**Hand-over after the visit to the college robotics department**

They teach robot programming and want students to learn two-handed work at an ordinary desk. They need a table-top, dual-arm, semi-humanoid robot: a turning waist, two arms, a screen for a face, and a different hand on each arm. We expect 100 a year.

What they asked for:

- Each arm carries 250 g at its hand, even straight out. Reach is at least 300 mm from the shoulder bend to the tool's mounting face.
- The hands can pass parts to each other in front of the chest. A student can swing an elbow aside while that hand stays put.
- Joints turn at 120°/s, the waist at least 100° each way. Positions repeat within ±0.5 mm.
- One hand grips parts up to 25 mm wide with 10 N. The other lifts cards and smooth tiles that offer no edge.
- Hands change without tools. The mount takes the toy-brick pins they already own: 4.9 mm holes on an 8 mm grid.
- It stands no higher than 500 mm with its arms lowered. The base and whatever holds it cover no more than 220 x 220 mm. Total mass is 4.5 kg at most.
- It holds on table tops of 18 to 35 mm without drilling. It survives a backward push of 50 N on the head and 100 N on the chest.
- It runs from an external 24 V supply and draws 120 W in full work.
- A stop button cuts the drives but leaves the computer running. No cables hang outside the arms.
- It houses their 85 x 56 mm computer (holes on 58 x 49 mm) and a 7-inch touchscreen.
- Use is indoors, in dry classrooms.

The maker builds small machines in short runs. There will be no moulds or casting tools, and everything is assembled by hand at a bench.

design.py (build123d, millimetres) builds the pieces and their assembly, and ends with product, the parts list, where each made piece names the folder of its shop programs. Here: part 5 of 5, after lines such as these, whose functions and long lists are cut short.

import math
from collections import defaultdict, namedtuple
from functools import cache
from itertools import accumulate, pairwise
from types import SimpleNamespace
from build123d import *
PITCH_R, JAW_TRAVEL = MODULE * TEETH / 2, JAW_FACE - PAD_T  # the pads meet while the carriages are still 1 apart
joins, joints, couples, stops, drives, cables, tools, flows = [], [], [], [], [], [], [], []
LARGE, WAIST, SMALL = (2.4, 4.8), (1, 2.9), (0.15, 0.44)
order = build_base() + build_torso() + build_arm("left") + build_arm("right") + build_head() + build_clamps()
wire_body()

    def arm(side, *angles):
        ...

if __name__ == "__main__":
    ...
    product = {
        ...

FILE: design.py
        # Rails, all from the motion board, which a 24 V 10 A adapter feeds through the power socket, the switch and a 10 A fuse. Full work takes
        #   24 V, a 5 A fuse for each arm: J1 to J4 (0.45 A rated and 1.05 A at peak each, 4.2 A together). 5 A plugs, 0.5 mm2 cores.
        #   6 V 5 A, a converter and a slow 3 A fuse for each arm: J5 to J7 and the gripper (0.4 A rated and 1.2 A at stall each), wrist boards,
        #   tip controller, pump.
        #   12 V 5 A, a 3 A fuse: the waist (2.7 A at peak).
        #   5 V 5 A: through a 3 A fuse computer, screen and cameras; through a 3.3 V regulator the microcontroller; through a second one and a
        #   resettable 200 mA fuse the IO socket.
        # J1 to J4 each have a joint board: an 8 A three-phase driver for the motor, inputs for its Hall sensors, and two absolute angle sensors at
        # the magnet that the guide tube turns with the hub. The bought servos hold their own driver and 12-bit encoder. No joint has a brake.
        # An arm's lead has five sleeved cores (24 V, 6 V, a ground for each, serial data). It is plugged into each joint board, and goes on as that
        # board's own tail of five PTFE cores through the guide tube, whose mouths are rounded, and where it twists over 57.
        # After J4, three 0.34 mm2 cores go on as separate leads with a keyed 3 A plug at each end, from splitter to splitter through the gear guards.
        # Wrist servos, wrist boards and the tip controller are plugged into the splitters.
        # A wrist servo's encoder repeats every 144 degrees of its joint; the wrist board's Hall sensor tells which turn it is in, at every start.
        # A tool gets 6 V, ground and data from J7's wrist board through the slip ring and its spring contacts, and is changed by pulling it off its pins.
        # Each lead has slack for its joint's range and to be plugged before its link is closed, and is drawn taut
        # A sinking arm feeds the 24 V rail, where the computer's converter takes 8 W and a surge diode the rest.
        # The microcontroller closes a 16 A relay without load, and then ramps the drives' rail up with a transistor in series with it.
        # The stop button's two contacts each cut the drives alone: one drops the relay, the other the transistor. Both circuits
        # also pass the remote socket, for a stop box beside the user. The relay's back contact then puts a resistor across the drives' rail, so that
        # the motors brake the sinking arms. The 5 V rail stays on; the microcontroller senses button and rail, and waits for a new start.
        # Screen and cameras hang on the computer by their own leads, through the neck.
        "cables": cables,

        "order": order,  # every screw that goes into metal is set with medium thread locker; pinions, racks and the waist bearing are greased
        "stands": False,
        "mounted": ["Mounting plate-1", "Clamp screw-1", "Clamp screw-2"],
        "show": [
            {"move": {"waist": -20, **arm("right", -84, -55, -22, 120, -20, -29, -9), **arm("left", 86, -60, 2, 128, -97, 55, -39)}, "seconds": 1.3},
            {"move": arm("right", -93, -38, -36, 101, -25, -53, -9), "seconds": 0.4},
            {"move": {"gripper": 70}, "seconds": 0.3},
            {"move": {"waist": 0, **arm("right", -68, -34, -16, 125, 109, -83, -88), **arm("left", 80, -29, 4, 125, -121, 82, -40)}, "seconds": 1.4},
            {"move": {"gripper": 0}, "seconds": 0.3},
            {"move": {"waist": 25, **arm("right", -75, -64, -12, 125, 87, -54, -88), **arm("left", 71, -16, 67, 96, 0, 63, -22)}, "seconds": 1.3},
            {"move": {"waist": 0, **arm("right", *[0] * 7), **arm("left", *[0] * 7)}, "seconds": 1.3},
        ],
        "spec": {"grams": 3880, "volts": 24, "watts": 120, "flows": flows,
                 "work": [{"drive": "gripper", "by": "motor", "out": "first jaw", "travel": JAW_TRAVEL, "newtons": 10, "rated": 1000 * SMALL[0]}],
                 "loads": [{"on": "Bezel-1", "newtons": 50, "way": [0, 1, 0]}, {"on": "Torso-1", "newtons": 100, "way": [0, 1, 0]}]},  # a hand on head and chest
    }
